**Kick-off: four-finger prosthesis for a right hand**

A group of hand clinics needs a body-powered prosthesis for people who have lost the ends of all four fingers but keep working stubs. The clinics fit each set to its wearer, lend it for daily manual work and service it themselves. They will take 100 sets a year.

**Wearer**
- The hand is 88 mm wide at the knuckles. Stubs are 16 mm wide.

| | Index | Middle | Ring | Little |
|---|---|---|---|---|
| Stub depth, mm | 19 | 19 | 17.5 | 17 |
| Stub length from knuckle joint, mm | 35 | 31 | 41 | 30 |
| Knuckle joint to lost middle joint, mm | 52 | 48 | 55 | 43 |

- Wrists measure 175 to 235 mm round.

**Needs**
- The stub alone closes and opens its finger. As it bends 90 degrees, the middle joint bends at least 80 and the tip joint at least 55.
- Each finger spreads 10 degrees to either side.
- Each fingertip holds 5 N. Average pressure on a stub stays below 120 kPa.
- The set weighs at most 130 g and stands no more than 12 mm above the back of the hand, so that it passes through a coat cuff.
- A clinic can lengthen any finger by 2 mm with a hand screwdriver.
- It lives in sweat and is wiped down daily. Skin contact is assessed to ISO 10993-1.
- It does 2,000 curls a day for two years between overhauls.

**Cost and making**
- Works cost: 2,400 euros a set. All dedicated tooling together: 3,000 euros.
- We are a precision shop for small instrument parts. We buy metal in stocked grades only, and one fitter builds every set.

The designer's answer:

**What the stub must deliver**

The worst case is a nearly straight finger with 5 N under its tip. The middle fingertip's pad then moves 125 mm per radian of base movement, and the point where the stub presses moves 21.6 mm. The stub therefore gives 5 × 125 / 21.6 = 29 N. The index and little stubs give 25 N and the ring stub 18 N. These forces size the rings. The hand must also hold the difference, up to 24 N, at one knuckle.

**1. Two crossed drives curl the finger**

A cord could close the finger, but a spring would have to open it, and the stub would fight that spring in every grip. Rigid links push and pull.

Two parallel links would keep the middle segment at the hand's own angle. So I cross them. The lower drive starts low and meets the middle segment high; the upper one starts high and ends low. Both pivot pairs stand 4.5 mm apart along the finger and 5.5 mm in height. If both pairs stood upright, 5.5 mm apart, the upper drive would line up with the middle pair and lock the finger before it reached 90 degrees.

With these sizes, 90 degrees at the base gives about 89 at the middle joint. A 3.2 mm crank on the upper drive pulls a link on a 3.9 mm arm, which turns the tip 64 degrees.

**2. The drives run beside the stub**

Stacked, the two rails are 10 mm high. Over the stub they would stand about 16 mm above the back of the hand, against the 12 allowed. Beside it they add nothing. They lie on the little-finger side, 13 mm from the finger's centre line, so no drive gets in the way on the index finger's thumb side, which does the pinching. The lower pivot also comes within 1 mm of the stub's mid-height, near its natural joint.

The price is sideways bending. The lower drive reaches across with a post on edge, 2 mm thick and up to 4 mm high. The upper drive uses a bent 1.8 mm rod.

**3. An open ring with a wide cup**

A bare strip under the stub would cut in. A nylon cup with a felt liner gives 16.5 mm of width, and is 20 mm long on the index and middle fingers and 15 mm on the others. The highest average pressure is on the little finger, whose 16 mm stub covers 14.7 mm of its cup: 25 / (16 × 14.7) = 106 kPa.

The ring is one strip of 301 spring steel, 0.8 to 1.2 mm thick. Only its thumb side carries the load. On the ring finger's 0.8 mm strip, 18 N at 10.9 mm bends a section 4.8 mm wide to about 380 MPa, against a yield of 1100. Corners see more, so the crotch at the lever has a 1 mm radius.

**4. Holding four fingers on one hand**

A 1.5 mm plate of 301 arches over the hand. Three prongs carry sleeves, each on a felt pad that takes the grip's reaction to the knuckle. The little finger sits lower, at the edge of the hand. Its narrow sleeve stands on a bracket that curls round that edge, and a cross strip ties it to the ring finger's sleeve.

Each finger swings on an upright 2 mm screw. A spur on the sleeve stops it 12 degrees either side of the sleeve's line. At the base, a hump and a heel on the lower rail stop it at 0 and 90 degrees.

A webbing strap closes with a sliding-bar buckle, which grips at any length. The loop runs from 157 to 263 mm.

**5. Length without new metal**

Both drives are screwed through holes at 2.5 mm pitch, and each can be set one step longer. Slots would allow finer setting but can slip under load. The sleeves on the prongs also move in 2.5 mm steps. Each ring has a second pair of holes, 2.5 mm ahead of the first, so that it can go back by the step its finger gains.

**6. Pivots that one fitter can service**

Main pivots are hardened, ground shanks of 2 or 2.5 mm in reamed holes, most of them in bronze bushes. The lower base bush is 3.7 mm long and sees about 43 N, so 43 / (2 × 3.7) = 6 MPa on average; the finger's 13 mm offset loads its ends far harder. If the bush takes that twist alone, 6 × 24 × 13 / (2 × 3.7²) adds 68 MPa there. The upper drive's share must be worked out; the bush may have to be longer. Each shoulder screw tightens against the far cheek, so tightening never squeezes the joint. There is no motor, reducer, cable or hose.

**7. Metals for sweat and weight**

- Sleeves and yokes: 316, passivated, never quenched.
- Plate, lower rails, rings, rods: 301, for its yield.
- Posts, couplings, cross strip, pivot screws, axles: hardened 420. A precipitation-hardening steel would resist sweat better in the posts and couplings, but isn't in our stocked grades.
- Upper rails, pivot blocks, forks, tip heads, sleeve floors: titanium grade 2, at a little over half the weight of steel. No pin or shank turns directly in it.
- Crank and tip links: phosphor bronze, so the links run on their steel pins without bushes.

**8. No moulds**

The clear shells and fingertips come to 800 pieces a year in three shapes. Three moulds would overrun 3,000 euros, so they are printed in clear resin and polished. The same limit favours flat laser blanks. Yokes, couplings, pivot blocks, forks and tip heads are common to all four fingers; rods, posts and rings carry most of the differences in length.

**Making**

- Laser-cut sheet: plate, bracket, link plates, drive ends, rings, posts, cross link and strip, floors, tip links. Bends need open radii; most holes are drilled in jigs.
- Milled: sleeves, yokes, rails, couplings, blocks, forks, heads, cranks. Inside corners suit small cutters.
- Turned: shoulder screws, axles, bushes, link pins. Screw shanks and axle journals are ground after hardening.
- Bent wire: rods, cross-drilled for their pins.
- Nylon powder printing: cups. Resin printing: shells and tips.
- Cut felt and webbing: pads, liners, strap.
- Bought: 55 M1.4 screws, 18 rivets, 4 dowels, 12 coiled pins, the buckle.

**Assembly and service**

1. Braze each post into its coupling and harden them together. Bond in the bushes.
2. Pin and bond each rod to its upper rail and axle. Pin the tip link to crank and head.
3. Put the crank in the pivot block, pass the axle through and pin it. Add the coupling and its screw.
4. Fit the fork and middle shell, join the tip head to the fork with its pivot screw, and add the fingertip.
5. Rivet the link plates and drive end round the yoke's dowel. Join both drives to their rails and fit the base screw.
6. Glue cup and liner into the ring; screw the ring on.
7. Build the plate, sleeves and strap. Hang each finger on its swing screw and oil the pivots.

Rings, shells, tips and whole fingers come off with a screwdriver. Felt is peeled off and replaced. Riveted and peened joints go back to the shop, though the clinics are to service the sets. Unless they agree, these joints must be screwed.

**Check against the brief**

- Driven both ways; 80 and 55 degrees: met, about 89 and 64.
- Spread of 10 degrees: met at the joint, with 12. Missed when the neighbours stay still: the ring finger has an estimated 2 degrees toward the thumb; away from it the middle finger has 3 and the index finger 6. The ring finger's wide ring costs 2 degrees of the first and 4 of the second, but a narrower one would press its stub. The neighbour must move first. Slimmer drives would spring still more, so I ask the clinics: may a finger rely on its neighbour making way?
- 5 N at each tip: to be tested. The rings are the weak spot, with first yield estimated at 8 to 12 N. A hard pinch or leaning on the fingers is beyond this linkage. Daily work will bring both, so the ring finger, which has the most stressed strip, must be loaded until it gives way; if its ring cracks or nips the stub, the strip must be thicker.
- Stiffness: the slender drives and rings let the tip spring back an estimated 8 to 12 mm in a full grip. The plate's prongs are springy too: 5 N at a tip alone, with no push from the stub, lifts it an estimated 6 to 10 mm. Stiffer drives, rings and prongs cost weight and width, so both stay open until the clinics say whether a tip may give that far.
- Stub pressure: to be tested. At the basic length the average is 106 kPa at worst, if the little stub keeps its full width to the end. A rounded end, or a finger set one step longer, leaves less contact and could use up the margin to 120. One step longer, with the little finger's ring left on its first holes, 23 N on 12.2 mm would make 118 before any rounding and over 120 with it, and the ring would press only 2 mm from the stub's end. So when the little finger is lengthened, its ring is screwed on through its second holes and goes back by the same 2.5 mm, from 27.8 to 25.3 mm off the base pivot: 23 × 27.8 / 25.3 = 25.3 N on 14.7 mm makes 108. The ring finger's ring would press as near the end, and goes back too.
- 130 g: met by estimate, 100 to 115 g; to be weighed.
- 12 mm height: met, 8.7 mm from the pad's underside to the swing screw's head.
- Hand 88 mm wide: missed as drawn. At the base pivots the index and little stubs' centres stand 82 mm apart, which with 16 mm stubs makes 98. The sleeves must stand closer, and the room between the fingers be worked out again.
- Stub sizes: met inside the cups, with 0.5 mm free in height and width; not shown beside them. With the ring finger's ring 1.7 mm nearer the drives, a 16 mm stub, centred in its cup, would be pressed about 1 mm by the ring's free arm and 1.4 mm by the boss at the base pivot. So this ring holds the stub's centre 14 mm from the drives' plane, where the stub clears the arm by 0.7 mm and the end of the base screw, which stands 0.3 mm out of the boss, by 0.05 mm. The little finger's ring holds its stub at 13.7 mm, as the middle finger's does; an estimated 0.2 mm more and it would meet the ring finger's upper rail in a fist. On these two the screw's end reaches 0.25 mm past the side of a centred stub, which has just that much play in its cup to lie clear. That leaves nothing for errors of forming, so the base screws must be 0.3 mm shorter, flush with the boss, and the room measured.
- Wrist 175 to 235 mm: met.
- 2 mm longer: met, 2.5 mm on every finger.
- Sweat and ISO 10993-1: to be tested; 420 needs drying and oil, and a daily wipe neither oils it nor dries the joints inside. If it rusts, its pieces need another steel.
- Two years of use, 1.46 million curls: to be tested, rings and pivots first. First yield at 8 to 12 N means 460 to 690 MPa in the rings' corners at 5 N, so their fatigue must be worked out before that.
- 2,400 euros: not costed. Laser blanks and common pieces serve it.
- 3,000 euros of tooling: not costed. Printed shells and cups serve it.

I won't release the model below until the ring finger has been loaded until it gives way, and the hand's width, the base screws' length, the other sums and tests and both costs left open above are settled; the spread, the give and the servicing wait for the clinics' answers. Until then the model keeps the ring finger's 0.8 mm strip and the present room between the fingers.

design.py (build123d, millimetres) builds the pieces and their assembly, and ends with product, the parts list, where each made piece names the folder of its shop programs. Its other words: bodies: what moves as one, the first standing still; joins: how the copies of a body hold; joints: a tree, each at 0 in the pose drawn; stops: copies that meet at the end of a range; loops: pins that close a linkage; order: each copy with the way it comes from, and how far; show: about six seconds of the product at work; stands: false if it is held, hung or bolted down; mounted: what a wall, door or bench holds; yearly: how many are made in a year; spec: the ratings, loads, sizes and flows of such a product; tools: tool points with their payload. Part 1 of 3:

FILE: design.py
"""X-Finger: a body-powered prosthesis of four fingers for a right hand.

Each stub presses a ring on the lower of two drives. The drives cross and curl the middle segment;
a crank on the upper drive pulls a link that curls the tip. In a finger's own frame x runs forward
from the swing axis, y = 0 is the plane of the drives and z = 0 is the centre line of the shells.
"""
import math
from typing import NamedTuple

from build123d import *


def sin(degrees):
    return math.sin(math.radians(degrees))


def cos(degrees):
    return math.cos(math.radians(degrees))


def tan(degrees):
    return math.tan(math.radians(degrees))


# ---------------------------------------------------------------- sizes
HEIGHT = 21.9

# Slotted M1.4 spectacle screws and 1.2 rivets
THREAD, THREAD_PITCH, CLEAR = 1.4, 0.3, 1.5
HEAD_D, HEAD_H, HEAD_SLOT = 2, 0.8, 0.35
HEAD_SEAT = HEAD_D + 0.1
SCREW_SHORT, SCREW_RAIL, SCREW_POST, SCREW_PRONG, SCREW_LONG, SCREW_END, SCREW_SHELL = 2.5, 3, 3.5, 4, 5.5, 9, 14  # lengths
SEAT_D, SEAT_T = 3, 0.3  # captive washer under each head that bears on a shell or over a slot
RIVET_D, RIVET_HOLE, RIVET_HEAD, RIVET_HIGH = 1.2, 1.3, 2.1, 0.72
# The tip links turn on shouldered pins. The tail is peened over the far leaf, which it clamps against the shoulder, so the fork is never squeezed
PIN_HOLE, PEEN_HOLE, PIN_PLAY, PIN_HEAD, PEEN_HEAD = 1.5, 1.1, 0.05, (2, 0.4), (1.6, 0.3)
PIN_D, PIN_L = 0.8, 4  # coiled spring pins, ISO 8750

# Pivots of 2 mm H7. A shoulder screw is tightened against the far cheek, and its head stands clear of the near one
PIVOT, PIVOT_PLAY, PIVOT_HEAD, PIVOT_HEAD_H, PIVOT_SLOT, PROUD = 2, 0.03, 2.8, 0.8, 0.4, 0.05
SHANK = PIVOT - PIVOT_PLAY
STUD, STUD_PITCH, STUD_L, RELIEF_D, RELIEF_L = 1.6, 0.35, 2.4, 1.15, 0.8
BOSS_D, BOSS_L = 2 * STUD, 2.1  # each far cheek with its boss, for the whole thread
PILOT = 0.8  # the swing and base screws carry the stops' force, so their shanks go on so far into the far cheek and spare the relief
DOWEL_D, DOWEL_L, DOWEL_GRIP = 2.5, 6, 0.02  # ISO 8734, m6, pressed into a reamed hole
DOWEL_HOLE, DOWEL_EYE = DOWEL_D - DOWEL_GRIP, DOWEL_D + PIVOT_PLAY
BUSH_SEAT, BOND_PLAY, FLANGE_D = 2.8, 0.05, 3.4  # bronze bushes, bonded
BUSH_D = BUSH_SEAT - BOND_PLAY
LEAD_IN, EDGE_BREAK = 0.3, 0.15
ROOT_R, WINDOW_R = 1.6, 1.1  # milled inside corners
SIDE_PLAY, SHEET_PLAY = 0.1, 0.2  # across a fork, on a milled piece and on one cut from sheet
HARDNESS, GRIND_STOCK = 48, 0.1  # HRC of the hardened pieces, which are tempered at 250 C; stock a side on their fits

# Hand plate
PLATE_T, PLATE_TOP, PLATE_EDGE = 1.5, 5, 0.4
PRONG_W, PRONG_END, PRONG_PITCH = 5, -15, 5
LENGTH_STEP = PRONG_PITCH / 2  # by which a sleeve, a drive or a ring is set
CROWN_START, CROWN_ANGLE = -3.2, 10  # the arch rises beside the index prong
CROWN = [(0, 12, CROWN_ANGLE), (1.5, 45, -CROWN_ANGLE)]  # run, inside radius, angle
CROWN_RISE = (CROWN[0][1] + CROWN[1][1] + PLATE_T) * (1 - cos(CROWN_ANGLE)) + CROWN[1][0] * sin(CROWN_ANGLE)
WING_START, WING_R, WING_ANGLE, WING_END = 9.2, 20, 15, -1  # and falls toward the little finger
PAD_T, KNUCKLE_PAD_T = 3, 4


class Ring(NamedTuple):
    length: float  # from its rear to the middle joint
    flare: float  # extra width on its thumb side
    height: float  # inside the liner
    gauge: float  # thickness of the strip
    guide: float = 9.2  # straight length of its forward prong


class Finger(NamedTuple):
    name: str
    x: float  # swing axis
    y: float
    drop: float  # below the middle finger
    mount: float  # heading of its sleeve
    heading: float  # heading of the finger
    knuckle: float  # swing axis to middle joint
    middle: float  # middle joint to tip joint
    rail: float  # base pivot to rear of the rail
    ring: Ring


MIDDLE_SHORT, MIDDLE_LONG = 19.5, 22
LEVER_LONG, LEVER_SHORT = 39.5, 31.5
RAIL_FAR, RAIL_NEAR = 17, 7.4
INDEX = Finger("index", 0.8, 27, CROWN_RISE, 4.5, 14.5, 57.5, MIDDLE_SHORT, RAIL_FAR, Ring(LEVER_LONG, 4, 19.5, 1.2))
MIDDLE = Finger("middle", 0, 0, 0, -3, -3, 53.3, MIDDLE_SHORT, RAIL_FAR, Ring(LEVER_LONG, 2.2, 19.5, 1.2))
RING = Finger("ring", -17.2, -22.4, 0, -11, -11, 60.5, MIDDLE_SHORT, RAIL_FAR, Ring(LEVER_SHORT, 2.5, 18, 0.8))
LITTLE = Finger("little", -21.4, -47, 5.3, -32, -27.5, 49, MIDDLE_LONG, RAIL_NEAR, Ring(LEVER_SHORT, 2.2, 17.5, 1, 11.5))
FINGERS = [INDEX, MIDDLE, RING, LITTLE]
LONG_FINGERS = FINGERS[:3]
SWING, FLEX = 12, 90  # each way from the sleeve; at the base joint

# Sleeves, along x from the swing axis
SLEEVE_REAR, SLEEVE_W, SLEEVE_WEB = -24.7, 6.8, 0.8
SLEEVE_TOP, SLEEVE_BOTTOM = PLATE_TOP + SLEEVE_WEB, PLATE_TOP - PLATE_T
CHANNEL_W, CHANNEL_END = PRONG_W + SHEET_PLAY, -11.4
CLEVIS_REAR, CLEVIS_R, CLEVIS_GAP, JAW_REAR, JAW_T = -2.2, 6.5, 3, -3.2, 1.1
JAW_TOP = PLATE_TOP - CLEVIS_GAP
JAW_BOTTOM = JAW_TOP - PILOT - BOSS_L
SPUR_END, SPUR_TOP, SPUR_LAND, SPUR_RELIEF, SPUR_R = 6.4, JAW_TOP - JAW_T, 1.8, 4, 0.3  # the swing's stop, on the lower jaw
LENGTH_HOLES = [-23.2 + k * LENGTH_STEP for k in range(4)]
PRONG_HOLES = [LENGTH_HOLES[2] - k * PRONG_PITCH for k in range(5)]
BRACE_HOLES = [(-9.7, y) for y in (-1.3, 1.3)]  # for the cross link of a right or a left hand
NOSE_HOLES = [(-4.6, y) for y in (-1.8, 1.8)]
NOSE_SINK = 0.4
POCKET_X, POCKET_L = -7.1, 2.4
NOSE_R, NOSE_ANGLE, NOSE_FLAT = 2, 25, 2.2
NOSE_TAPER = (NOSE_R - SLEEVE_W / 2 * cos(NOSE_ANGLE)) / sin(NOSE_ANGLE)
FLOOR_T, FLOOR_TAIL_W, FLOOR_WINDOW = 1.5, PRONG_W - SHEET_PLAY, (4, 2)
FLOOR_FRONT, FLOOR_BOTTOM = JAW_REAR - SIDE_PLAY, SLEEVE_BOTTOM - FLOOR_T
EDGE_REAR, EDGE_SLOT, EDGE_SLOT_END, EDGE_BOTTOM = -21.3, 1.1, -5.5, 1.8
EDGE_HOLES, EDGE_LINE, EDGE_JAW_REAR = (-18.5, -9), (SLEEVE_TOP + EDGE_BOTTOM) / 2, -4

# Outer bracket and cross strip, in the frame of the little finger's sleeve
BRACKET_T, BRACKET_REAR, BRACKET_FRONT = 0.8, -28, -21.5
BRACKET_CURL, BRACKET_SIDE = 4 * BRACKET_T, 2.2
LAP_RIVETS, LAP_RIVET_AT = (-26.2, -23.3), 2.4  # set flush; from the bracket's end
TAIL_H, TAIL_END, TAIL_ROOT_R = 3.2, -7.3, 1.5
CROSS_X, CROSS_T, CROSS_W, CROSS_FIRST, CROSS_PITCH, CROSS_LAP, SHEET_BEND = -13.5, 1.2, 5, 6, 4.8, 2.4, 1.8
TAB_SCREWS, TAB_W, TAB_H = [CROSS_X + side * 1.5 for side in (-1, 1)], 6.2, 3.2
CROSS_TRAVEL, CROSS_HEEL, CROSS_TOE, CROSS_END_W = 0.6, 4.4, 3.2, 3.6

# Yoke
LEAN, SPREAD = 4.5, 5.5  # the pivots of a pair, along and above each other
LOW = (5.7, -5)
HIGH = (LOW[0] + LEAN, LOW[1] + SPREAD)
YOKE_W, YOKE_REAR, YOKE_NOSE, YOKE_CROWN, YOKE_BROW, CHIN = 4, 2.6, 2.1, 4.2, 3.5, 0.9
WELL_H, WELL_R, WELL_END = 3.6, 0.8, 6.9  # the pocket in its back, whose walls meet the sleeve's spur
LUG_BOTTOM, LUG_TOP = JAW_TOP + SIDE_PLAY / 2, PLATE_TOP - SIDE_PLAY / 2
STOP = 2.2  # from the lower pivot to the roof of its fork, where the lower rail's heel stops
YOKE_FLOOR, YOKE_FRONT, YOKE_BOTTOM, FOOT_ROOF = LOW[0] - STOP, LOW[0] + STOP, LOW[1] - STOP, LOW[1] + STOP
FOOT_WALL, ROOF_T, FOOT_HEEL = 0.8, 1, 1.6
WELL_Z, THROAT = FOOT_ROOF + ROOF_T + WELL_H / 2, HIGH[1] - YOKE_NOSE

# Upper drive: two link plates straddle the yoke's nose and carry a bar, on which the rail is set
DRIVE_T, DRIVE_H = 1.5, 2.6
YOKE_SLOT, NOSE_T = DRIVE_T + SHEET_PLAY, DRIVE_T - SHEET_PLAY
CLEVIS_T, LINK_EYE = 0.8, 1.9
LINK_RIVETS = {RAIL_FAR: (6.4, 10), RAIL_NEAR: (3.7, 6)}
RAIL_L, RAIL_W, RAIL_WALL, RAIL_HOLLOW, RAIL_R = 13.5, 3.2, 0.8, 9, 0.2
RAIL_HOLES = [2.3 + k * LENGTH_STEP for k in range(3)]  # both drives can be set one step longer
RAIL_SCREWS = RAIL_HOLES[::2]
ROD_D, SOCKET, SOCKET_PIN = 1.8, 3, 1.4  # the cross pins stand so far from the rod's ends
ROD_SOCKET, ROD_RISE = ROD_D + BOND_PLAY, RAIL_WALL / 2
ROD_R, ROD_SWEEP, ROD_LEAD, ROD_TURN = 3.6, 12, 6.5, 2.4
OFFSET = 13  # from the drives to the finger's centre line

# Lower drive: a rail with a long hub, and a post on edge that lies in the rail's channel
POST_T, LAP_H, POST_H, POST_R = 2, 3.2, 4, 3
HUB_R, HUB_FLARE, HUB_FALL, NECK_W, NECK_H, CHANNEL_H, BASE_FLANGE = 2.1, 3, 8, 2.6, 3.4, 4.7, 0.3
HUMP, HUMP_LAND, HUMP_RAMP, HEEL = THROAT - LOW[1], (3.8, 5.4), 1.4, (1.3, 3.3)  # its stops: straight, and curled
LOWER_NEAR, LOWER_FAR = -POST_T / 2, POST_T / 2 + THREAD  # y of the rail's faces
BASE_BUSH = (LOWER_FAR + BASE_FLANGE - LOWER_NEAR, BASE_FLANGE)  # length, flange
FOOT_NEAR, FOOT_FAR = LOWER_NEAR - SIDE_PLAY / 2, LOWER_FAR + BASE_FLANGE + SIDE_PLAY / 2  # y of the fork's inner faces

# Middle joint, along x from its upper pivot
KNUCKLE = (0, 2.5)
AXLE = (LEAN, KNUCKLE[1] - SPREAD)
EYE, AXLE_EYE = 2, 2.3
CORE_W, CORE_GAP, CORE_WEB, HUB_W = 6.7, 4.7, 1, 3
CORE_BOSS = CORE_GAP / 2 + BOSS_L  # y of the bosses' faces
SHELL_BOSS = 2 * THREAD
CORE_TOP = KNUCKLE[1] + EYE
INNER_W = CORE_GAP - SIDE_PLAY
KNUCKLE_BUSH = (INNER_W, (INNER_W - HUB_W) / 2)  # length, flange
AXLE_BUSH = ((CORE_W - CORE_GAP) / 2 + BASE_FLANGE, BASE_FLANGE)  # in each cheek, with its flange inside
CRANK_W = INNER_W - 2 * AXLE_BUSH[1]
COLLAR_D, COLLAR_L = 3, 4
COLLAR_FACE = CORE_W / 2 + SIDE_PLAY / 2
JOURNAL_L = 7.1
COUPLING_REAR, COUPLING_H, COUPLING_TIP, POST_X, BRAZE_PLAY = -15, 1.8, 1.2, -10.3, 0.1
SADDLE_H, SADDLE_L, POST_SEAT, POST_SHOULDER = 3.2, 3.6, 1.9, 0.7  # the post is keyed so deep in the coupling's saddle
LEVER_SCREWS, SPARE_HOLE = (-12.8, -7.8), -3
BLOCK_GAP_END, BLOCK_RAKE, TONGUE_LEAD, TONGUE_END, TONGUE_H = 2.3, 4, 8.4, 14.6, 1.5
BLOCK_WINDOW, BLOCK_WINDOW_D = (3, 0.4), 3
TONGUE_TOP = CORE_TOP - CORE_WEB
TONGUE_BOTTOM = TONGUE_TOP - TONGUE_H

# Ring lever
LEVER_W, LEVER_FRONT, BAND_W = 5, -3.7, 4.8
BAND_R, BAND_LEAD = 6.5, 7.5  # thumb side: inside radius, forward lead
CROTCH_R = 1  # where the thumb side leaves the lever, and hands it the stub's whole force
KNEE_R, GUIDE_ROOT_R = 5, 0.5  # the side's other inside corners: where its rear edge turns straight down, and above and below the prong
ARM_R, ARM_LEAD, ARM_SIDE = 5.2, 3.2, 2.4  # rail side
CRADLE_R, CRADLE_LEAD, CRADLE_FLAT, CRADLE_W = 9, 3.6, 3, 3
GUIDE_ROOT, GUIDE_R, GUIDE_TOE, GUIDE_H, GUIDE_DROP = 1.2, 5, 8, 2.8, 1.9  # the forward prong
LINER_T, LINER_REAR, CUP_T, CUP_ANGLE, CUP_SEAT, CUP_RIM = 1, 3.5, 1, 75, 1.2, 1.5
CUP_LENGTHS = {LEVER_LONG: 20, LEVER_SHORT: 15}
GUIDE_PAD = (8, GUIDE_H)

# Tip joint, along x from its pivot
FORK_REAR, FORK_NOSE, FORK_R, FORK_HEEL, FORK_RISE, NOTCH_END = -11, 3, 2.2, -6.2, 6, -3.5
FORK_SCREW, SHELL_SCREW, FORK_WINDOW, FORK_WINDOW_D = -8.7, -4.3, (-7, 1.7), 2.6
TONGUE_HOLES = [middle + FORK_SCREW for middle in (MIDDLE_SHORT, MIDDLE_LONG)]
LINK_T, PIN_EYE, TIP_LINK_H = 1, 1.3, 1.4
LINK_SLOT = LINK_T + SHEET_PLAY
CRANK_R, CRANK_ANGLE, CRANK_HUB, CRANK_SLOT_R, CRANK_BOSS = 3.2, 10, 1.75, 1.8, 3.2
CRANK_PIN = (AXLE[0] + CRANK_R * cos(CRANK_ANGLE), AXLE[1] + CRANK_R * sin(CRANK_ANGLE))
HEAD_ARM, HEAD_ANGLE, HEAD_BOSS = 3.9, -62, 2.2
HEAD_PIN = (HEAD_ARM * cos(HEAD_ANGLE), HEAD_ARM * sin(HEAD_ANGLE))
HEAD_SLOPE, HEAD_THROAT, LINK_CORNER = 13, 1.1, (1.7, -1.95)
TINE_ROOT, TINE_END, TINE_H, TINE_R, TINE_W, TINE_WINDOW = 4.8, 16.8, 2.8, 0.8, 4.4, (6.3, 2.8)
TIP_SCREWS, TIP_TRAVEL, TIP_SEATS = (6.3, 15.2), 0.6, (5.6, 4.7)

# Clear shells: x, half width, top, bottom
FULLNESS, SHELL_PLAY, SHELL_WALL = 2.7, 0.25, 0.8
SHELL_WEB = SEAT_D + 2 * SHELL_PLAY + SHELL_WALL  # height of the bosses that carry the screws
SHELL_REAR, SHELL_EAR, SHELL_SEAT = -0.6, 2.6, 6.1
SHELL_REST, SHELL_REST_D = (5, 3.2), 2
SEAM_W, SEAM_H = 0.5, 0.15  # along the middle shell's back
TIP_REAR, TIP_END = 3.7, 21.1
TIP_ROWS = [(TIP_REAR, 6, 5.1, -5.5), (6, 6.5, 5.6, -5.9), (9, 6.4, 5.6, -5.9), (12, 6.1, 5.4, -5.6), (15, 5.7, 5, -5)]

# Strap of 18 mm webbing; its ends are cut hot and fused. A roll: run before it, slant in, slant out, inside radius, angle
STRAP_W, STRAP_T, STRAP_LAP, STRAP_HOLE = 18, 1, 7, 1.3
STRAP_CLIP = (3, 8)
STRAP_RIVETS = [(k - 1.5) * 4.9 for k in range(4)]
BACKING, BACKING_T = (18.5, 4), 0.5
BUCKLE_ROW, BUCKLE_SKEW = (-58.2, 1.2), 13  # rivet row, in the frame of the index sleeve
TAIL_ROW, TAIL_SKEW = (-58.1, 13.8), -7  # and in that of the little finger's sleeve
# The weave skews as the strap twists, so the blanks are cut slightly curved
BUCKLE_ROLLS = [(STRAP_LAP + 2.9, 13, 10, 4.5, 16), (9, 42, 53, 4.5, -101), (16.5, -13, 12, 26.5, -29), (6.5, -13, -10, 22, -43)]
BUCKLE_RUN, FOLD_R, FOLD_LAP = 30.5, 1, 5
FOLD = [(BUCKLE_RUN, 0, 0, FOLD_R, -195), (6.9, 0, 0, 4, 15)]
TAIL_ROLLS = [(STRAP_LAP + 4.4, 0, 0, 6, 41), (8.5, -34, -42, 6, -115), (14.5, -12, -17.4, 18.5, -26.9), (10.6, 31.6, 9.8, 49.4, -43.7), (3.8, 0, 0, 9, -64.7)]
TAIL_RUN = 29
KEEPER_W, KEEPER_AT, KEEPER_R, KEEPER_SEAM = 10, -22, 1.2, 0.1
# The buckle's knurled bar slides on its arms and jams the tail at any length. The loop lies slack at 263 mm, and draws in to 157 mm for a wrist.
BUCKLE_L, BUCKLE_BAR, BUCKLE_ARM, BUCKLE_TILT = 12.3, 1.8, 1.3, 20
JAM_AT, JAM_D, JAM_LUG = (10.8, -1.7), 1.6, (1.8, 1.9, 3.6)
SLEEVE_PAD, SLEEVE_PAD_END, YOKE_PAD, YOKE_PAD_AT, RING_PAD_SIDE = (21, 4.5), 0.8, (9.5, 4.5), (7.4, 2.6), 5.8

UP = (Align.CENTER, Align.CENTER, Align.MIN)
DOWN = (Align.CENTER, Align.CENTER, Align.MAX)


# ---------------------------------------------------------------- sketch helpers
def rounded(corners):
    """A face through corners (x, y, radius); arcs may meet without a straight between them."""
    points = [Vector(x, y) for x, y, _ in corners]
    arcs = []
    for before, at, after, (_, _, radius) in zip(points[-1:] + points, points, points[1:] + points[:1], corners):
        back, on = (before - at).normalized(), (after - at).normalized()
        reach = radius / tan(back.get_angle(on) / 2)
        arcs.append((at + back * reach, at + on * reach, -back))
    edges = []
    for (start, end, heading), (next_start, _, _) in zip(arcs, arcs[1:] + arcs[:1]):
        if (end - start).length > 1e-6:
            edges.append(Edge.make_tangent_arc(start, heading, end))
        if (next_start - end).length > 1e-6:
            edges.append(Edge.make_line(end, next_start))
    face = Face(Wire(edges))
    return face if face.normal_at().Z > 0 else -face


def arm_outline(hub, reach):
    """A hub and a pin's eye on the x axis, with the tangents between them."""
    taper = math.degrees(math.asin((hub - PIN_EYE) / reach))
    side = [(-hub, hub * tan(45 + taper / 2), hub), (reach + PIN_EYE, PIN_EYE * tan(45 - taper / 2), PIN_EYE)]
    return rounded(side + [(x, -y, r) for x, y, r in reversed(side)])


def stations(moves, thickness):
    """Where the underside of a bent strip stands at each start, middle and end of a bend: (point, heading)."""
    at, heading, found = Vector(), 0, [(Vector(), 0)]
    for run, radius, angle in moves:
        at += Vector(run, 0).rotate(Axis.Z, heading)
        arm = Vector(0, radius + thickness if angle > 0 else -radius).rotate(Axis.Z, heading)
        found += [(at + arm - arm.rotate(Axis.Z, angle * part), heading + angle * part) for part in (0, 0.5, 1)]
        at, heading = found[-1]
    return found


def strip(moves, thickness):
    """The section of a bent strip that starts along x. A move is (run, inside radius, angle), positive upward."""
    sides = []
    for lift in (0, thickness):
        points = [at + Vector(0, lift).rotate(Axis.Z, heading) for at, heading in stations(moves, thickness)]
        edges = []
        for k, (run, _, angle) in enumerate(moves):
            edges += [Edge.make_line(*points[3 * k:3 * k + 2])] if run else []
            edges += [Edge.make_three_point_arc(*points[3 * k + 1:3 * k + 4])] if angle else []
        sides.append((points, edges))
    ends = [Edge.make_line(sides[0][0][k], sides[1][0][k]) for k in (0, -1)]
    face = Face(Wire(sides[0][1] + sides[1][1] + ends))
    return face if face.normal_at().Z > 0 else -face


def ribbon(skew, rolls, last, flat=False):
    """Stretches of a band that starts along x and is rolled about slanted lines, or lies flat.
    Each stretch is a list of rulings: (middle, half of the ruling for a width of 1, normal)."""
    at, along, normal = Vector(), Vector(1, 0, 0), Vector(0, 0, 1)
    ruling, stretches = (at, Vector(tan(skew), 1, 0) / 2, normal), []
    for run, slant_in, slant_out, radius, angle in rolls:
        at += along * run
        line = normal.cross(along) * cos(slant_in) + along * sin(slant_in)
        arm = normal * math.copysign(radius + STRAP_T / 2, angle)
        arc, turn, roll = arm.length * math.radians(abs(angle)), Axis((0, 0, 0), -line), []
        for part in (k / 10 for k in range(11)):
            slope = tan(slant_in) + (tan(slant_out) - tan(slant_in)) * part
            across = line.cross(normal) * arc * part if flat else arm - arm.rotate(turn, angle * part)
            roll.append((at + across + line * arc * part * (tan(slant_in) + slope) / 2, line * math.hypot(1, slope) / 2,
                         normal if flat else normal.rotate(turn, angle * part)))
        stretches += [[ruling, roll[0]], roll]
        at, _, normal = ruling = roll[-1]
        along = line.cross(normal) * cos(slant_out) + line * sin(slant_out)
    return stretches + [[ruling, (at + along * last, normal.cross(along) / 2, normal)]]


def section(middle, half_width, half_thickness):
    """A flat rectangle in space."""
    return Face(Wire.make_polygon([middle + half_width * a + half_thickness * b for a, b in ((-1, -1), (1, -1), (1, 1), (-1, 1))]))


def oval(x, half_width, top, bottom):
    """A full oval across the finger."""
    power = 2 / FULLNESS
    points = [(x, math.copysign(half_width * abs(cos(a)) ** power, cos(a)), (top if sin(a) > 0 else bottom) * abs(sin(a)) ** power)
              for a in (0, 10, 26, 45, 64, 80, 90, 100, 116, 135, 154, 170, 180, 190, 206, 225, 244, 260, 270, 280, 296, 315, 334, 350)]
    return Face(Wire([Edge.make_spline(points, periodic=True, parameters=list(range(len(points) + 1)))]))


def on_mount(finger, x, y):
    """A point given along a finger's sleeve, in the plate's plan."""
    return finger.x + x * cos(finger.mount) - y * sin(finger.mount), finger.y + x * sin(finger.mount) + y * cos(finger.mount)


def outward(finger, x, y, z):
    """An upright plane across a finger's sleeve; its x points away from the thumb and its normal to the wrist."""
    return Plane((*on_mount(finger, x, y), z), x_dir=(sin(finger.mount), -cos(finger.mount), 0), z_dir=(-cos(finger.mount), -sin(finger.mount), 0))


def across(*points):
    """Places for holes along y, from points (x, z)."""
    return Locations(*[Location((x, 0, z), (90, 0, 0)) for x, z in points])


# ---------------------------------------------------------------- hand plate and what is fixed to it
def plate_corners():
    half = PRONG_W / 2

    def prong(finger):
        return [(*on_mount(finger, PRONG_END, side * half), 1) for side in (1, -1)]

    return [(*on_mount(INDEX, -69.3, 3.5), 1.5), (*on_mount(INDEX, -48.5, 3.5), 2), (*on_mount(INDEX, -45.5, half), 4), *prong(INDEX),
            (*on_mount(INDEX, -51, -half), 7), (*on_mount(MIDDLE, -51.8, half), 4.5), *prong(MIDDLE),
            (*on_mount(MIDDLE, -53, -half), 5), (*on_mount(RING, -37, half), 7.5), *prong(RING),
            (*on_mount(RING, -31.5, -half), 0.6), (*on_mount(LITTLE, BRACKET_FRONT, 9), 7), (*on_mount(LITTLE, BRACKET_FRONT, WING_END), 0.5),
            (*on_mount(LITTLE, BRACKET_REAR, WING_END), 0.5), (*on_mount(LITTLE, BRACKET_REAR, 3.6), 1.5), (*on_mount(LITTLE, -37.5, 3.6), 6),
            (*on_mount(LITTLE, -52, 11.2), 10), (*on_mount(LITTLE, -68.4, 11.2), 1.2)]


def plate_holes():
    """Screw holes in the prongs and rivet holes along the strap edges: (x, y, z of the top face)."""
    screwed = [(*on_mount(f, x, 0), PLATE_TOP - f.drop) for f, count in zip(LONG_FINGERS, (4, 5, 2)) for x in PRONG_HOLES[:count]]
    riveted = [(*on_mount(f, row[0] + x, row[1]), z) for f, row, z in ((INDEX, BUCKLE_ROW, PLATE_TOP - CROWN_RISE), (LITTLE, TAIL_ROW, PLATE_TOP)) for x in STRAP_RIVETS]
    return screwed, riveted


def make_hand_plate():
    reach = 90
    crown = outward(INDEX, 0, CROWN_START, PLATE_TOP - CROWN_RISE - PLATE_T)
    wing = outward(LITTLE, 0, WING_START, PLATE_TOP - PLATE_T)
    with BuildPart() as arch:
        with BuildSketch(crown.offset(-PRONG_END / 2)):
            add(strip(CROWN + [(reach, 0, 0)], PLATE_T))
            Rectangle(10, PLATE_T, align=(Align.MAX, Align.MIN))
        extrude(amount=reach)
        split(bisect_by=Plane(wing.origin, z_dir=wing.x_dir), keep=Keep.BOTTOM)
        with BuildSketch(wing):
            add(strip([(0, WING_R, -WING_ANGLE), (10, 0, 0)], PLATE_T))
        extrude(amount=reach)
    with BuildPart() as plate:
        with BuildSketch():
            add(rounded(plate_corners()))
        extrude(amount=2 * PLATE_TOP)
        add(arch.part, mode=Mode.INTERSECT)
        upper = [edge for face in plate.faces() if face.normal_at().Z > 0.9 for edge in face.edges()]
        fillet([edge for edge in upper if sum(map(edge.is_same, upper)) == 1], PLATE_EDGE)  # the rim is polished round
        for points, size in zip(plate_holes(), (CLEAR, RIVET_HOLE)):
            with Locations(*points):
                Hole(size / 2)
        with Locations(*[Location((LITTLE.x, LITTLE.y, 0), (0, 0, LITTLE.mount)) * place * Location((0, 0, -PLATE_T), (180, 0, 0)) for place in lap_places()]):
            CounterSinkHole(RIVET_HOLE / 2, RIVET_HEAD / 2, 2 * PLATE_T, 90)
    return plate.part


def pad_corners():
    return [(*on_mount(INDEX, -69, -2.2), 1), (*on_mount(INDEX, -53.5, -2.2), 2), (*on_mount(LITTLE, -52.5, 17.2), 2), (*on_mount(LITTLE, -68.5, 17.2), 1)]


PAD_CROWN = [(0, CROWN[0][1] + PLATE_T + STRAP_T, CROWN_ANGLE), (CROWN[1][0], CROWN[1][1] - STRAP_T - PAD_T, -CROWN_ANGLE)]
PAD_START, PAD_BOTTOM = BUCKLE_ROW[1] - STRAP_LAP, SLEEVE_BOTTOM - CROWN_RISE - STRAP_T - PAD_T


def make_plate_pad():
    with BuildPart() as pad:  # under both ends of the strap; it keeps the rivets off the skin
        with BuildSketch(outward(INDEX, -50, PAD_START, PAD_BOTTOM)):
            add(strip(PAD_CROWN + [(20, 0, 0)], PAD_T))
            Rectangle(5, PAD_T, align=(Align.MAX, Align.MIN))
        extrude(amount=30)
        with BuildSketch():
            add(rounded(pad_corners()))
        extrude(amount=10, both=True, mode=Mode.INTERSECT)
    return pad.part


def make_backing_strip():
    with BuildPart() as backing:
        with BuildSketch():
            RectangleRounded(*BACKING, 1)
            with Locations(*[(x, 0) for x in STRAP_RIVETS]):
                Circle(RIVET_HOLE / 2, mode=Mode.SUBTRACT)
        extrude(amount=BACKING_T)
    return backing.part


def bracket_moves():
    """Where the bracket starts on the plate's wing (outward, up), and its bends: a curl round the hand's edge, then up into the edge sleeve."""
    start = Vector(-WING_START, PLATE_TOP - WING_R - PLATE_T) + Vector(sin(WING_ANGLE), cos(WING_ANGLE)) * (WING_R + PLATE_T)
    run = (BRACKET_T / 2 + BRACKET_CURL * (1 + sin(WING_ANGLE)) - start.X) / cos(WING_ANGLE)
    curl = [(run, BRACKET_CURL, WING_ANGLE - 90), (BRACKET_SIDE, BRACKET_CURL, -180)]
    under = start + stations(curl, BRACKET_T)[-1][0].rotate(Axis.Z, -WING_ANGLE)
    return start, curl + [(EDGE_LINE - LITTLE.drop + TAIL_H / 2 - under.Y, 0, 0)]


def lap_places():
    """The bracket's two rivets, on the top face of the wing, in the bracket's frame."""
    start, _ = bracket_moves()
    return [Location((x, -start.X, start.Y), (WING_ANGLE, 0, 0)) * Pos(Y=-LAP_RIVET_AT) for x in LAP_RIVETS]


def make_outer_bracket():
    start, moves = bracket_moves()
    with BuildPart() as bracket:
        with BuildSketch(Plane((BRACKET_FRONT, 0, 0), x_dir=(0, -1, 0), z_dir=(-1, 0, 0))) as band:
            with Locations(Location(start, -WING_ANGLE)):
                add(strip(moves, BRACKET_T))
        extrude(amount=-TAIL_ROOT_R)
        with BuildSketch(Plane.XZ):  # the round under the tail's root runs on into the curl
            with Locations((BRACKET_FRONT + TAIL_ROOT_R, EDGE_LINE - LITTLE.drop - TAIL_H / 2 - TAIL_ROOT_R)):
                Rectangle(TAIL_ROOT_R, TAIL_ROOT_R, align=(Align.MAX, Align.MIN))
                Circle(TAIL_ROOT_R, mode=Mode.SUBTRACT)
        extrude(amount=BRACKET_CURL, both=True, mode=Mode.INTERSECT)
        extrude(band.sketch, amount=BRACKET_FRONT - BRACKET_REAR)
        with BuildSketch(Plane.XZ):  # the tail in the edge sleeve's slot
            with Locations((BRACKET_FRONT, EDGE_LINE - LITTLE.drop)):
                Rectangle(TAIL_END - BRACKET_FRONT, TAIL_H, align=(Align.MIN, Align.CENTER))
        extrude(amount=BRACKET_T / 2, both=True)
        with across(*[(x, EDGE_LINE - LITTLE.drop) for x in EDGE_HOLES]):
            Cylinder(CLEAR / 2, 2 * BRACKET_T, mode=Mode.SUBTRACT)
        with Locations(*[place * Pos(Z=BRACKET_T) for place in lap_places()]):
            CounterSinkHole(RIVET_HOLE / 2, RIVET_HEAD / 2, 2 * BRACKET_T, 90)
    return bracket.part


def nose_flat(y):
    """The x of a flat on the lower jaw, which clears the yoke's back at the end of its swing."""
    return (NOSE_FLAT - abs(y) * sin(SWING)) / cos(SWING)


def sleeve_side(rear, width):
    return [(rear, width / 2, 0.4)] + [(NOSE_TAPER, width / 2, 3)] * (width / 2 > NOSE_R)


def sleeve_outline(rear, width):
    side = sleeve_side(rear, width) + [(NOSE_R, NOSE_R * tan(45 - NOSE_ANGLE / 2 * (width / 2 > NOSE_R)), NOSE_R)]
    return rounded(side + [(x, -y, r) for x, y, r in reversed(side)])


def spur_outline(rear, width):
    """A sleeve with its spur. At each end of the swing a land at the spur's tip lies flat on a wall of the yoke's well; behind the lands it is relieved."""
    side, land, corner = sleeve_side(rear, width), SPUR_END - SPUR_LAND, nose_flat(NOSE_R)
    far, near = ([(x, wall / cos(SWING) - math.copysign(x * tan(SWING), wall), r) for x, r in ((land, 0), (SPUR_END, SPUR_R))] for wall in (FOOT_FAR, FOOT_NEAR))
    root = near[0][1] - (land - NOSE_R) * tan(SWING - SPUR_RELIEF)
    return rounded([*side, (corner, NOSE_R, WINDOW_R), *far, *reversed(near), (nose_flat(root), root, WINDOW_R), (corner, -NOSE_R, 0.4), *[(x, -y, r) for x, y, r in reversed(side)]])


def clevis(rear, width, bottom, back):
    """A sleeve's body. Both jaws of the swing pivot are one piece with it."""
    with BuildPart() as body:
        extrude(sleeve_outline(rear, width).moved(Pos(Z=SPUR_TOP)), amount=SLEEVE_TOP - SPUR_TOP)
        chamfer(body.edges().group_by(Axis.Z)[-1], LEAD_IN)
        extrude(spur_outline(rear, width).moved(Pos(Z=JAW_BOTTOM)), amount=SPUR_TOP - JAW_BOTTOM)
        with Locations((back, 0, bottom)):
            Box(40, 10, 10, align=(Align.MAX, Align.CENTER, Align.MAX), mode=Mode.SUBTRACT)
        with BuildSketch(Plane.XY.offset(SPUR_TOP)):  # under the jaw only a keel is left, as wide as the pivot's boss
            Rectangle(20, 20)
            with Locations((-NOSE_R, 0)):
                SlotOverall(20, 2 * NOSE_R, align=(Align.MIN, Align.CENTER), mode=Mode.SUBTRACT)
        extrude(amount=-CLEVIS_GAP, mode=Mode.SUBTRACT)
        with Locations((CLEVIS_REAR + CLEVIS_R, 0, JAW_TOP)):  # the saw's arc leaves the back thick at its edges
            Cylinder(CLEVIS_R, CLEVIS_GAP, align=UP, mode=Mode.SUBTRACT)
        Hole(STUD / 2)
        with Locations((0, 0, SLEEVE_TOP)):
            Hole(PIVOT / 2, SLEEVE_TOP - JAW_TOP + PILOT)
    return body.part


def make_sleeve():
    with BuildPart() as sleeve:
        add(clevis(SLEEVE_REAR, SLEEVE_W, SLEEVE_BOTTOM, JAW_REAR))
        with BuildSketch(Plane.XY.offset(SLEEVE_BOTTOM)):  # channel for the prong and a pocket
            with Locations((CHANNEL_END, 0)):
                RectangleRounded(20, CHANNEL_W, ROOT_R, align=(Align.MAX, Align.CENTER))
            with Locations((POCKET_X, 0)):
                SlotOverall(CHANNEL_W, POCKET_L, rotation=90)
        extrude(amount=PLATE_T, mode=Mode.SUBTRACT)
        with Locations((0, 0, SLEEVE_TOP)):
            with Locations(*[(x, 0) for x in LENGTH_HOLES], *BRACE_HOLES):
                Hole(CLEAR / 2)
            with Locations(*NOSE_HOLES):
                CounterBoreHole(CLEAR / 2, HEAD_SEAT / 2, NOSE_SINK)
    return sleeve.part


def make_sleeve_floor():
    """It shuts the prong in. The length screw draws its tail onto the prong, between the sleeve's walls."""
    side = [(SLEEVE_REAR, FLOOR_TAIL_W / 2, 0.8), (CHANNEL_END - 1, FLOOR_TAIL_W / 2, 1), (CHANNEL_END + 1, SLEEVE_W / 2, 1), (FLOOR_FRONT, SLEEVE_W / 2, 0.4)]
    with BuildPart() as floor:
        with BuildSketch():
            add(rounded(side + [(x, -y, r) for x, y, r in reversed(side)]))
            with Locations((POCKET_X, 0)):
                SlotOverall(*FLOOR_WINDOW, rotation=90, mode=Mode.SUBTRACT)
        extrude(amount=FLOOR_T)
        with Locations(*BRACE_HOLES):
            Hole(CLEAR / 2)
        with Locations(*NOSE_HOLES, *[(x, 0) for x in LENGTH_HOLES]):
            Hole(THREAD / 2)
    return floor.part


def make_edge_sleeve():
    with BuildPart() as sleeve:
        add(clevis(EDGE_REAR, YOKE_W, EDGE_BOTTOM, EDGE_JAW_REAR))
        with BuildSketch():
            with Locations((EDGE_SLOT_END, BRACKET_T / 2)):
                SlotOverall(20, EDGE_SLOT, align=Align.MAX)
        extrude(amount=SLEEVE_TOP, mode=Mode.SUBTRACT)
        with across(*[(x, EDGE_LINE) for x in EDGE_HOLES]):  # the heads pass the outer wall and press the tail on the inner one
            Hole(THREAD / 2)
            Cylinder(HEAD_SEAT / 2, YOKE_W, align=UP, mode=Mode.SUBTRACT)
        with across(*[(x, EDGE_LINE) for x in TAB_SCREWS]):
            Cylinder(THREAD / 2, YOKE_W, align=UP, mode=Mode.SUBTRACT)
    return sleeve.part


def cross_line():
    """The cross strip's line in the frame of the little finger's sleeve: from the screw in the ring finger's sleeve, and its direction."""
    screw = (Vector(on_mount(RING, *BRACE_HOLES[0])) - Vector(LITTLE.x, LITTLE.y)).rotate(Axis.Z, -LITTLE.mount)
    return screw, (Vector(CROSS_X, -YOKE_W / 2) - screw).normalized()


def cross_holes():
    screw, way = cross_line()
    return [screw + way * (CROSS_FIRST + k * CROSS_PITCH) for k in range(3)]


def cross_strip_outline():
    """The strip's flat top, up to the bend over the edge sleeve."""
    screw, way = cross_line()
    end, side, bend = screw + way * (CROSS_FIRST - CROSS_LAP), Vector(-way.Y, way.X) * CROSS_W / 2, SHEET_BEND - YOKE_W / 2
    return [(*tuple(end + side)[:2], 0.8), (*tuple(end - side)[:2], 0.8), (CROSS_X - CROSS_W / 2, bend, 0), (CROSS_X + CROSS_W / 2, bend, 0)]


def cross_openings():
    """A short slot under the cross screw's washer, and two spare holes."""
    first, *spare = cross_holes()
    way = cross_line()[1] * CROSS_TRAVEL
    with BuildSketch() as openings:
        SlotCenterPoint(first, first + way, CLEAR)
        with Locations(*spare):
            Circle(CLEAR / 2)
    return openings.sketch


TAB_LINE = EDGE_LINE - LITTLE.drop - FLOOR_BOTTOM


def tab_corners():
    """The strip's tab as (x, z), from the end of the bend round to the same."""
    side = [(CROSS_W / 2, -SHEET_BEND, 0), (TAB_W / 2, TAB_LINE + CLEAR / 2, 1), (TAB_W / 2, TAB_LINE - TAB_H / 2, 1)]
    return [(CROSS_X - x, z, r) for x, z, r in side] + [(CROSS_X + x, z, r) for x, z, r in reversed(side)]


def make_cross_strip():
    with BuildPart() as cross:
        with BuildSketch():
            add(rounded(cross_strip_outline()))
            add(cross_openings(), mode=Mode.SUBTRACT)
        extrude(amount=CROSS_T)
        with BuildSketch(Plane((CROSS_X, SHEET_BEND - YOKE_W / 2, 0), x_dir=(0, -1, 0), z_dir=(-1, 0, 0))):
            add(strip([(0, SHEET_BEND, -90)], CROSS_T))
        extrude(amount=CROSS_W / 2, both=True)
        with BuildSketch(Plane.XZ.offset(YOKE_W / 2)):  # on two screws, so that the edge sleeve can't pitch
            add(rounded(tab_corners()))
            with Locations(*[(x, TAB_LINE) for x in TAB_SCREWS]):
                Circle(CLEAR / 2, mode=Mode.SUBTRACT)
        extrude(amount=CROSS_T)
    return cross.part


def cross_link_place():
    """The cross strip's line in the frame of the ring finger's sleeve."""
    _, way = cross_line()
    return Location(BRACE_HOLES[0], math.degrees(math.atan2(way.Y, way.X)) + LITTLE.mount - RING.mount)


def cross_link_outline(room=0):
    """Its heel bears on the whole width of the sleeve's floor and its toe under the strip, so each screw is only pulled."""
    side = [(-CROSS_HEEL - room, CROSS_END_W / 2, 1), (-CLEAR, CROSS_W / 2, 3), (CROSS_FIRST, CROSS_W / 2, 3), (CROSS_FIRST + CROSS_TOE, CROSS_END_W / 2, 1)]
    return rounded([(x, y + room, r) for x, y, r in side] + [(x, -y - room, r) for x, y, r in reversed(side)])


def make_cross_link():
    """Until its two screws are tight it swings on them, so the strip follows either sleeve's setting and takes up the errors of forming."""
    with BuildPart() as link:
        with BuildSketch():
            add(cross_link_outline())
        extrude(amount=FLOOR_T)
        with Locations((0, 0), (CROSS_FIRST, 0)):
            Hole(THREAD / 2)
    return link.part


def felt(size, thickness):
    with BuildPart() as pad:
        with BuildSketch():
            RectangleRounded(*size, 1)
        extrude(amount=thickness)
    return pad.part


def make_sleeve_pad():
    return felt(SLEEVE_PAD, PAD_T)


def make_yoke_pad():
    with BuildPart() as pad:  # drawn on the yoke's side, and cut round its pin and its wide part
        with BuildSketch():
            with Locations(YOKE_PAD_AT):
                RectangleRounded(*YOKE_PAD, 1, rotation=-12)
            with Locations(HIGH):
                Circle(DOWEL_D / 2 + SHEET_PLAY, mode=Mode.SUBTRACT)
            with Locations((HIGH[0], WIDE_TOP + SHEET_PLAY)):
                Rectangle(20, 20, align=Align.MAX, mode=Mode.SUBTRACT)
        extrude(amount=PAD_T)
    return pad.part


def knuckle_pad_outline(thumb_side):
    return rounded([(SLEEVE_REAR, thumb_side, 2), (FLOOR_FRONT, thumb_side, 1), (FLOOR_FRONT, -SLEEVE_W / 2, 1), (SLEEVE_REAR, -SLEEVE_W / 2, 2)])


def make_knuckle_pad():
    with BuildPart() as pad:  # under the whole of a sleeve's floor
        extrude(knuckle_pad_outline(SLEEVE_W / 2), amount=KNUCKLE_PAD_T)
    return pad.part


def make_wide_knuckle_pad():
    with BuildPart() as pad:  # the ring finger's, cut round the cross link
        with BuildSketch():
            add(knuckle_pad_outline(RING_PAD_SIDE))
            with Locations(cross_link_place()):
                add(cross_link_outline(SHEET_PLAY), mode=Mode.SUBTRACT)
        extrude(amount=KNUCKLE_PAD_T)
    return pad.part


def make_prong_pad():
    return felt(GUIDE_PAD, LINER_T)


# ---------------------------------------------------------------- strap; it starts along x, with its rivet row at STRAP_LAP
def strap_holes(skew):
    return [(STRAP_LAP + x * sin(skew), x * cos(skew)) for x in STRAP_RIVETS]


def strap_clip(skew):
    """The sharp corner of the riveted end is cut off, so that the plate hides the lap."""
    (along, wide), edge, side = STRAP_CLIP, STRAP_W / 2 + 1, -math.copysign(1, skew)
    return rounded([(along, side * edge, 0), (-along, side * edge, 0), (-along, side * (edge - wide), 0)])


def webbing(skew, rolls, last):
    with BuildPart() as strap:
        for stretch in ribbon(skew, rolls, last):
            loft([section(at, half * STRAP_W, normal * STRAP_T / 2) for at, half, normal in stretch])
        extrude(strap_clip(skew), amount=STRAP_T, both=True, mode=Mode.SUBTRACT)
        with Locations(*strap_holes(skew)):
            Cylinder(STRAP_HOLE / 2, 2 * STRAP_T, mode=Mode.SUBTRACT)
    return strap.part


def strap_end(skew, rolls, last):
    """The plane at the end of a strap: x along it, z out of its face."""
    at, half, normal = ribbon(skew, rolls, last)[-1][-1]
    return Plane(at, x_dir=half.cross(normal), z_dir=normal)


def buckle_plane():
    """At the middle of the buckle's bar, in the buckle strap's frame."""
    return strap_end(BUCKLE_SKEW, BUCKLE_ROLLS, BUCKLE_RUN).offset(-FOLD_R - STRAP_T / 2)


def make_buckle_strap():
    return webbing(BUCKLE_SKEW, BUCKLE_ROLLS + FOLD, FOLD_LAP)  # folded round the buckle's bar and sewn down


def make_tail_strap():
    return webbing(TAIL_SKEW, TAIL_ROLLS, TAIL_RUN)


KEEPER = [((STRAP_W - KEEPER_SEAM) / 2, KEEPER_R, 180), (STRAP_W, KEEPER_R, 180), ((STRAP_W - KEEPER_SEAM) / 2, 0, 0)]


def make_keeper():
    with BuildPart() as keeper:
        with BuildSketch(Plane.YZ):
            with Locations((KEEPER_SEAM / 2, -KEEPER_R - STRAP_T)):
                add(strip(KEEPER, STRAP_T))
        extrude(amount=KEEPER_W / 2, both=True)
    return keeper.part


def make_buckle():
    inside = STRAP_W + 0.8
    with BuildPart() as buckle:
        with BuildSketch():
            with Locations((-BUCKLE_BAR * 0.7, 0)):
                RectangleRounded(BUCKLE_L + BUCKLE_BAR * 0.7 + BUCKLE_ARM, inside + 2 * BUCKLE_ARM, 1, align=(Align.MIN, Align.CENTER))
            with Locations((BUCKLE_L - 0.3, 0)):
                RectangleRounded(2 * BUCKLE_L, inside, 0.3, align=(Align.MAX, Align.CENTER), mode=Mode.SUBTRACT)
        extrude(amount=BUCKLE_BAR, both=True)
        with BuildSketch(Plane.XZ):
            add(rounded([(-1.2, 1.2, 1.1), (BUCKLE_L / 2, 1.7, 20), (BUCKLE_L + BUCKLE_ARM, 0.4, 0.4), (BUCKLE_L + BUCKLE_ARM, -0.7, 0.4),
                         (BUCKLE_L / 2, 0, 20), (-1.2, -1.3, 1.1)]))
        extrude(amount=STRAP_W, both=True, mode=Mode.INTERSECT)
        with across((0, 0)):
            Cylinder(BUCKLE_BAR / 2, inside + BUCKLE_ARM)
        with across(JAM_AT):
            Cylinder(JAM_D / 2, inside + BUCKLE_ARM)
        with Locations(*[(JAM_AT[0], side * (inside + BUCKLE_ARM) / 2, JAM_AT[1] - JAM_LUG[0] / 2) for side in (1, -1)]):
            Box(*JAM_LUG, align=UP)
    return buckle.part


# ---------------------------------------------------------------- yoke and drives
def yoke_corners():
    """From the front of the lug's top, round the nose and the foot."""
    nose = HIGH[0] + YOKE_NOSE
    return [(YOKE_CROWN, LUG_TOP, 3), (YOKE_FRONT, YOKE_BROW, 4), (nose, YOKE_BROW, 0.5), (nose, HIGH[1] - CHIN, YOKE_NOSE), (HIGH[0] + CHIN, THROAT, 0.8),
            (YOKE_FRONT, THROAT, ROOT_R), (YOKE_FRONT, YOKE_BOTTOM, STOP), (LOW[0] - FOOT_HEEL, YOKE_BOTTOM, 2), (YOKE_REAR, FOOT_ROOF, 1)]


def lug_corners():
    """The lug's end from the side, with a lead-in for each of the sleeve's jaws."""
    end = -YOKE_W / 2
    return [(end + 2 * LEAD_IN, LUG_BOTTOM, 0), (end, LUG_BOTTOM + LEAD_IN, 0), (end, LUG_TOP - LEAD_IN, 0), (end + 2 * LEAD_IN, LUG_TOP, 0)]


PLATE_ROOM = LEAN - STOP  # round the upper pivot, for the link plates
SLOT_FLOOR = HIGH[1] + YOKE_NOSE
WIDE_TOP = WELL_Z + WELL_H / 2 + FOOT_WALL


def wide_outline():
    """The part of the yoke's thumb side that stands out, as (x, z)."""
    return rounded([(YOKE_REAR, WIDE_TOP, 1), (YOKE_FRONT, WIDE_TOP, 1), (YOKE_FRONT, YOKE_BOTTOM - 1, 0), (YOKE_REAR, YOKE_BOTTOM - 1, 0)])


def well_outline():
    """The well's mouth, as (y, z); its walls lie in the planes of the fork's cheeks."""
    low, high = WELL_Z - WELL_H / 2, WELL_Z + WELL_H / 2
    return rounded([(FOOT_NEAR, low, WELL_R), (FOOT_FAR, low, WELL_R), (FOOT_FAR, high, WELL_R), (FOOT_NEAR, high, WELL_R)])

def make_yoke():
    with BuildPart() as yoke:
        with BuildSketch(Plane.XZ.offset(YOKE_W / 2)):
            add(rounded([*yoke_corners(), (YOKE_REAR, LUG_BOTTOM, 0), *lug_corners()]))
        extrude(amount=-(YOKE_W / 2 + FOOT_FAR + FOOT_WALL))
        with BuildSketch(Plane.XZ.offset(-YOKE_W / 2)):  # only the foot and the well are wide, on the thumb side
            Rectangle(40, 40)
            add(wide_outline(), mode=Mode.SUBTRACT)
        extrude(amount=-YOKE_W, mode=Mode.SUBTRACT)
        with BuildSketch(Plane.XY.offset(LUG_BOTTOM)):
            Rectangle(YOKE_W, YOKE_W, align=(Align.MAX, Align.CENTER))
            Circle(YOKE_W / 2, mode=Mode.SUBTRACT)
        extrude(amount=CLEVIS_GAP, mode=Mode.SUBTRACT)
        with across(LOW):
            Cylinder(BOSS_D / 2, FOOT_FAR + PILOT + BOSS_L, align=DOWN)
        with Locations((0, FOOT_NEAR, FOOT_ROOF)):  # fork for the lower rail
            Box(20, FOOT_FAR - FOOT_NEAR, 20, align=(Align.MIN, Align.MIN, Align.MAX), mode=Mode.SUBTRACT)
        for side in (1, -1):  # the nose is thinned to a tongue between the link plates
            with BuildSketch(Plane.XZ.offset(side * NOSE_T / 2)):
                with Locations((YOKE_FRONT, HIGH[1] + PLATE_ROOM)):
                    RectangleRounded(20, 20, PLATE_ROOM, align=(Align.MIN, Align.MAX))
            extrude(amount=side * YOKE_W, mode=Mode.SUBTRACT)
        with BuildSketch(Plane.XY.offset(SLOT_FLOOR)):
            with Locations((YOKE_FLOOR, 0)):
                SlotOverall(20, YOKE_SLOT, align=(Align.MIN, Align.CENTER))
        extrude(amount=LUG_TOP, mode=Mode.SUBTRACT)
        Hole(PIVOT / 2)
        with across(LOW):
            Hole(STUD / 2)
            Cylinder(PIVOT / 2, 2 * (FOOT_FAR + PILOT), mode=Mode.SUBTRACT)
        with across(HIGH):
            Hole(DOWEL_HOLE / 2)
        extrude(Plane.YZ * well_outline(), amount=WELL_END, mode=Mode.SUBTRACT)
    return yoke.part


def link_plate(rail):
    """Origin on the upper pivot."""
    with BuildPart() as link:
        extrude(arm_outline(LINK_EYE, LINK_RIVETS[rail][1]), amount=CLEVIS_T / 2, both=True)
        Hole(DOWEL_EYE / 2)
        with Locations(*[(x, 0) for x in LINK_RIVETS[rail]]):
            Hole(RIVET_HOLE / 2)
    return link.part


def make_link_plate():
    return link_plate(RAIL_FAR)


def make_short_link_plate():
    return link_plate(RAIL_NEAR)


def drive_end(rail):
    """The bar between the link plates and the upper rail."""
    first, last = LINK_RIVETS[rail][0], rail + RAIL_HOLES[-1]
    with BuildPart() as drive:
        with BuildSketch():
            SlotCenterPoint(((first + last) / 2, 0), (last, 0), DRIVE_H)
        extrude(amount=DRIVE_T / 2, both=True)
        with Locations(*[(x, 0) for x in LINK_RIVETS[rail]]):
            Hole(RIVET_HOLE / 2)
        with Locations(*[(rail + x, 0) for x in RAIL_HOLES]):
            Hole(THREAD / 2)
    return drive.part


def make_long_drive_end():
    return drive_end(RAIL_FAR)


def make_short_drive_end():
    return drive_end(RAIL_NEAR)


RAIL_PIN_X = RAIL_L - SOCKET + SOCKET_PIN


def make_upper_rail():
    with BuildPart() as rail:
        with BuildSketch(Plane.YZ):
            with Locations((0, ROD_RISE)):
                RectangleRounded(RAIL_W, DRIVE_H + RAIL_WALL, RAIL_R)
        extrude(amount=RAIL_L)
        with BuildSketch(Plane.XZ.offset(DRIVE_T / 2)):  # the drive end lies in this rebate, against the wall under the screw heads
            with Locations((RAIL_HOLLOW, DRIVE_H / 2)):
                RectangleRounded(20, 20, WINDOW_R, align=Align.MAX)
        extrude(amount=-RAIL_W, mode=Mode.SUBTRACT)
        with across(*[(x, 0) for x in RAIL_HOLES]):
            Hole(CLEAR / 2)
        with Locations(Location((RAIL_L, 0, ROD_RISE), (0, 90, 0))):
            CounterSinkHole(ROD_SOCKET / 2, ROD_SOCKET / 2 + LEAD_IN, SOCKET, 90)
        with across((RAIL_PIN_X, ROD_RISE)):
            Hole(PIN_D / 2)
    return rail.part


def lower_rail_outline(rail):
    """Origin on the lower pivot. The hump meets the chin of the yoke's nose when the finger is straight, and the heel meets the fork's roof when it is curled."""
    (first, last), (toe, heel), foot = HUMP_LAND, HEEL, HUMP_LAND[0] - HUMP_RAMP
    land = (STOP * cos(HUB_FLARE) - HUB_R) / sin(HUB_FLARE)
    crest = Vector(0, HUB_R / cos((90 - HUB_FLARE + HUB_FALL) / 2)).rotate(Axis.Z, (90 - HUB_FLARE - HUB_FALL) / 2)
    hub = [(STOP, -NECK_H / 2, 3), (-toe, -heel, 0.5), (-STOP, -heel, 0.3), (-STOP, -land, 0), (crest.X, crest.Y, HUB_R), (foot, (HUB_R - foot * sin(HUB_FALL)) / cos(HUB_FALL), ROOT_R)]
    lap = [(rail - 2.4, NECK_H / 2, 3), (rail, CHANNEL_H / 2, 2), (rail + RAIL_HOLLOW, CHANNEL_H / 2, 0.5)]
    upper = [(last + HUMP - NECK_H / 2, NECK_H / 2, 3), *lap] if rail == RAIL_FAR else [(last + HUMP - CHANNEL_H / 2, CHANNEL_H / 2, ROOT_R), lap[-1]]
    return rounded([*hub, (first, HUMP, 0.6), (last, HUMP, 0.6), *upper, *[(x, -z, r) for x, z, r in reversed(lap)]])


def lower_rail(rail):
    with BuildPart() as lower:
        with BuildSketch(Plane.XZ.offset(-LOWER_NEAR)):
            add(lower_rail_outline(rail))
        extrude(amount=LOWER_NEAR - LOWER_FAR)
        chamfer(lower.edges().group_by(Axis.Y)[0], LEAD_IN)
        with Locations((STOP + 1, LOWER_NEAR + NECK_W, 0)):
            Box(rail - STOP - 1, 10, 10, align=(Align.MIN, Align.MIN, Align.CENTER), mode=Mode.SUBTRACT)
        with BuildSketch(Plane.XZ):  # the channel keys the post against bending and twist
            SlotCenterPoint((rail + RAIL_L, 0), (rail + RAIL_HOLES[0], 0), LAP_H + SIDE_PLAY)
        extrude(amount=POST_T / 2, both=True, mode=Mode.SUBTRACT)
        with across((0, 0)):
            Hole(BUSH_SEAT / 2)
        with across(*[(rail + x, 0) for x in RAIL_HOLES]):
            Hole(THREAD / 2)
    return lower.part


def make_lower_rail():
    return lower_rail(RAIL_FAR)


def make_short_lower_rail():
    return lower_rail(RAIL_NEAR)


def bush(length, flange):
    """Origin on the flange's outer face."""
    with BuildPart() as sleeve:
        Cylinder(FLANGE_D / 2, flange, align=UP)
        Cylinder(BUSH_D / 2, length, align=UP)
        ends = sleeve.edges().filter_by(GeomType.CIRCLE).group_by(Axis.Z)
        chamfer(ends[0] + ends[-1], EDGE_BREAK)
        Hole(PIVOT / 2)
    return sleeve.part


def make_base_bush():
    return bush(*BASE_BUSH)


def make_knuckle_bush():
    return bush(*KNUCKLE_BUSH)


def make_axle_bush():
    return bush(*AXLE_BUSH)


def rod_path(finger):
    """Corners and bend radii of the upper drive's rod, from the bottom of its socket in the rail."""
    reach = finger.knuckle + AXLE[0] - (HIGH[0] + finger.rail + RAIL_L - SOCKET)
    dive = AXLE[1] - HIGH[1] - ROD_RISE
    return [(0, 0, 0), (reach - ROD_LEAD, 0, 0), (reach, ROD_TURN, dive), (reach, OFFSET - COLLAR_FACE - COLLAR_L + SOCKET, dive)], [ROD_SWEEP, ROD_R]


def rod_pins(finger):
    """Where the rod's two cross holes stand: in the rail, and in the axle's collar."""
    x, y, z = rod_path(finger)[0][-1]
    return (SOCKET_PIN, 0, 0), (x, y - SOCKET_PIN, z)


def drive_rod(finger):
    corners, radii = rod_path(finger)
    in_rail, in_collar = rod_pins(finger)
    with BuildPart() as rod:
        with BuildLine() as path:
            FilletPolyline(*corners, radius=radii)
        with BuildSketch(Plane.YZ):
            Circle(ROD_D / 2)
        sweep(path=path.line)
        with Locations(Location(in_rail, (90, 0, 0)), Location(in_collar, (0, -CRANK_ANGLE, 0))):
            Cylinder(PIN_D / 2, 2 * ROD_D, mode=Mode.SUBTRACT)
    return rod.part


def make_index_rod():
    return drive_rod(INDEX)


def make_middle_rod():
    return drive_rod(MIDDLE)


def make_ring_rod():
    return drive_rod(RING)


def make_little_rod():
    return drive_rod(LITTLE)


POST_TOP, POST_TURN = POST_H - LAP_H / 2, POST_T / 2 + POST_R  # in the bend; and the y at which the bend ends


def post_bend(finger):
    return finger.knuckle + POST_X - LOW[0] - POST_TURN


def lap_corners(finger):
    """The post's run along the finger, as (x, z) from the lower pivot; from its upper edge at the bend round to its lower one."""
    rear, free, half = finger.rail + RAIL_HOLES[0] - LAP_H / 2, finger.rail + RAIL_HOLLOW + 0.6, LAP_H / 2
    return [(post_bend(finger), POST_TOP, 0), (free + 3, POST_TOP, 3), (free, half, 3), (rear, half, half), (rear, -half, half), (post_bend(finger), -half, 0)]
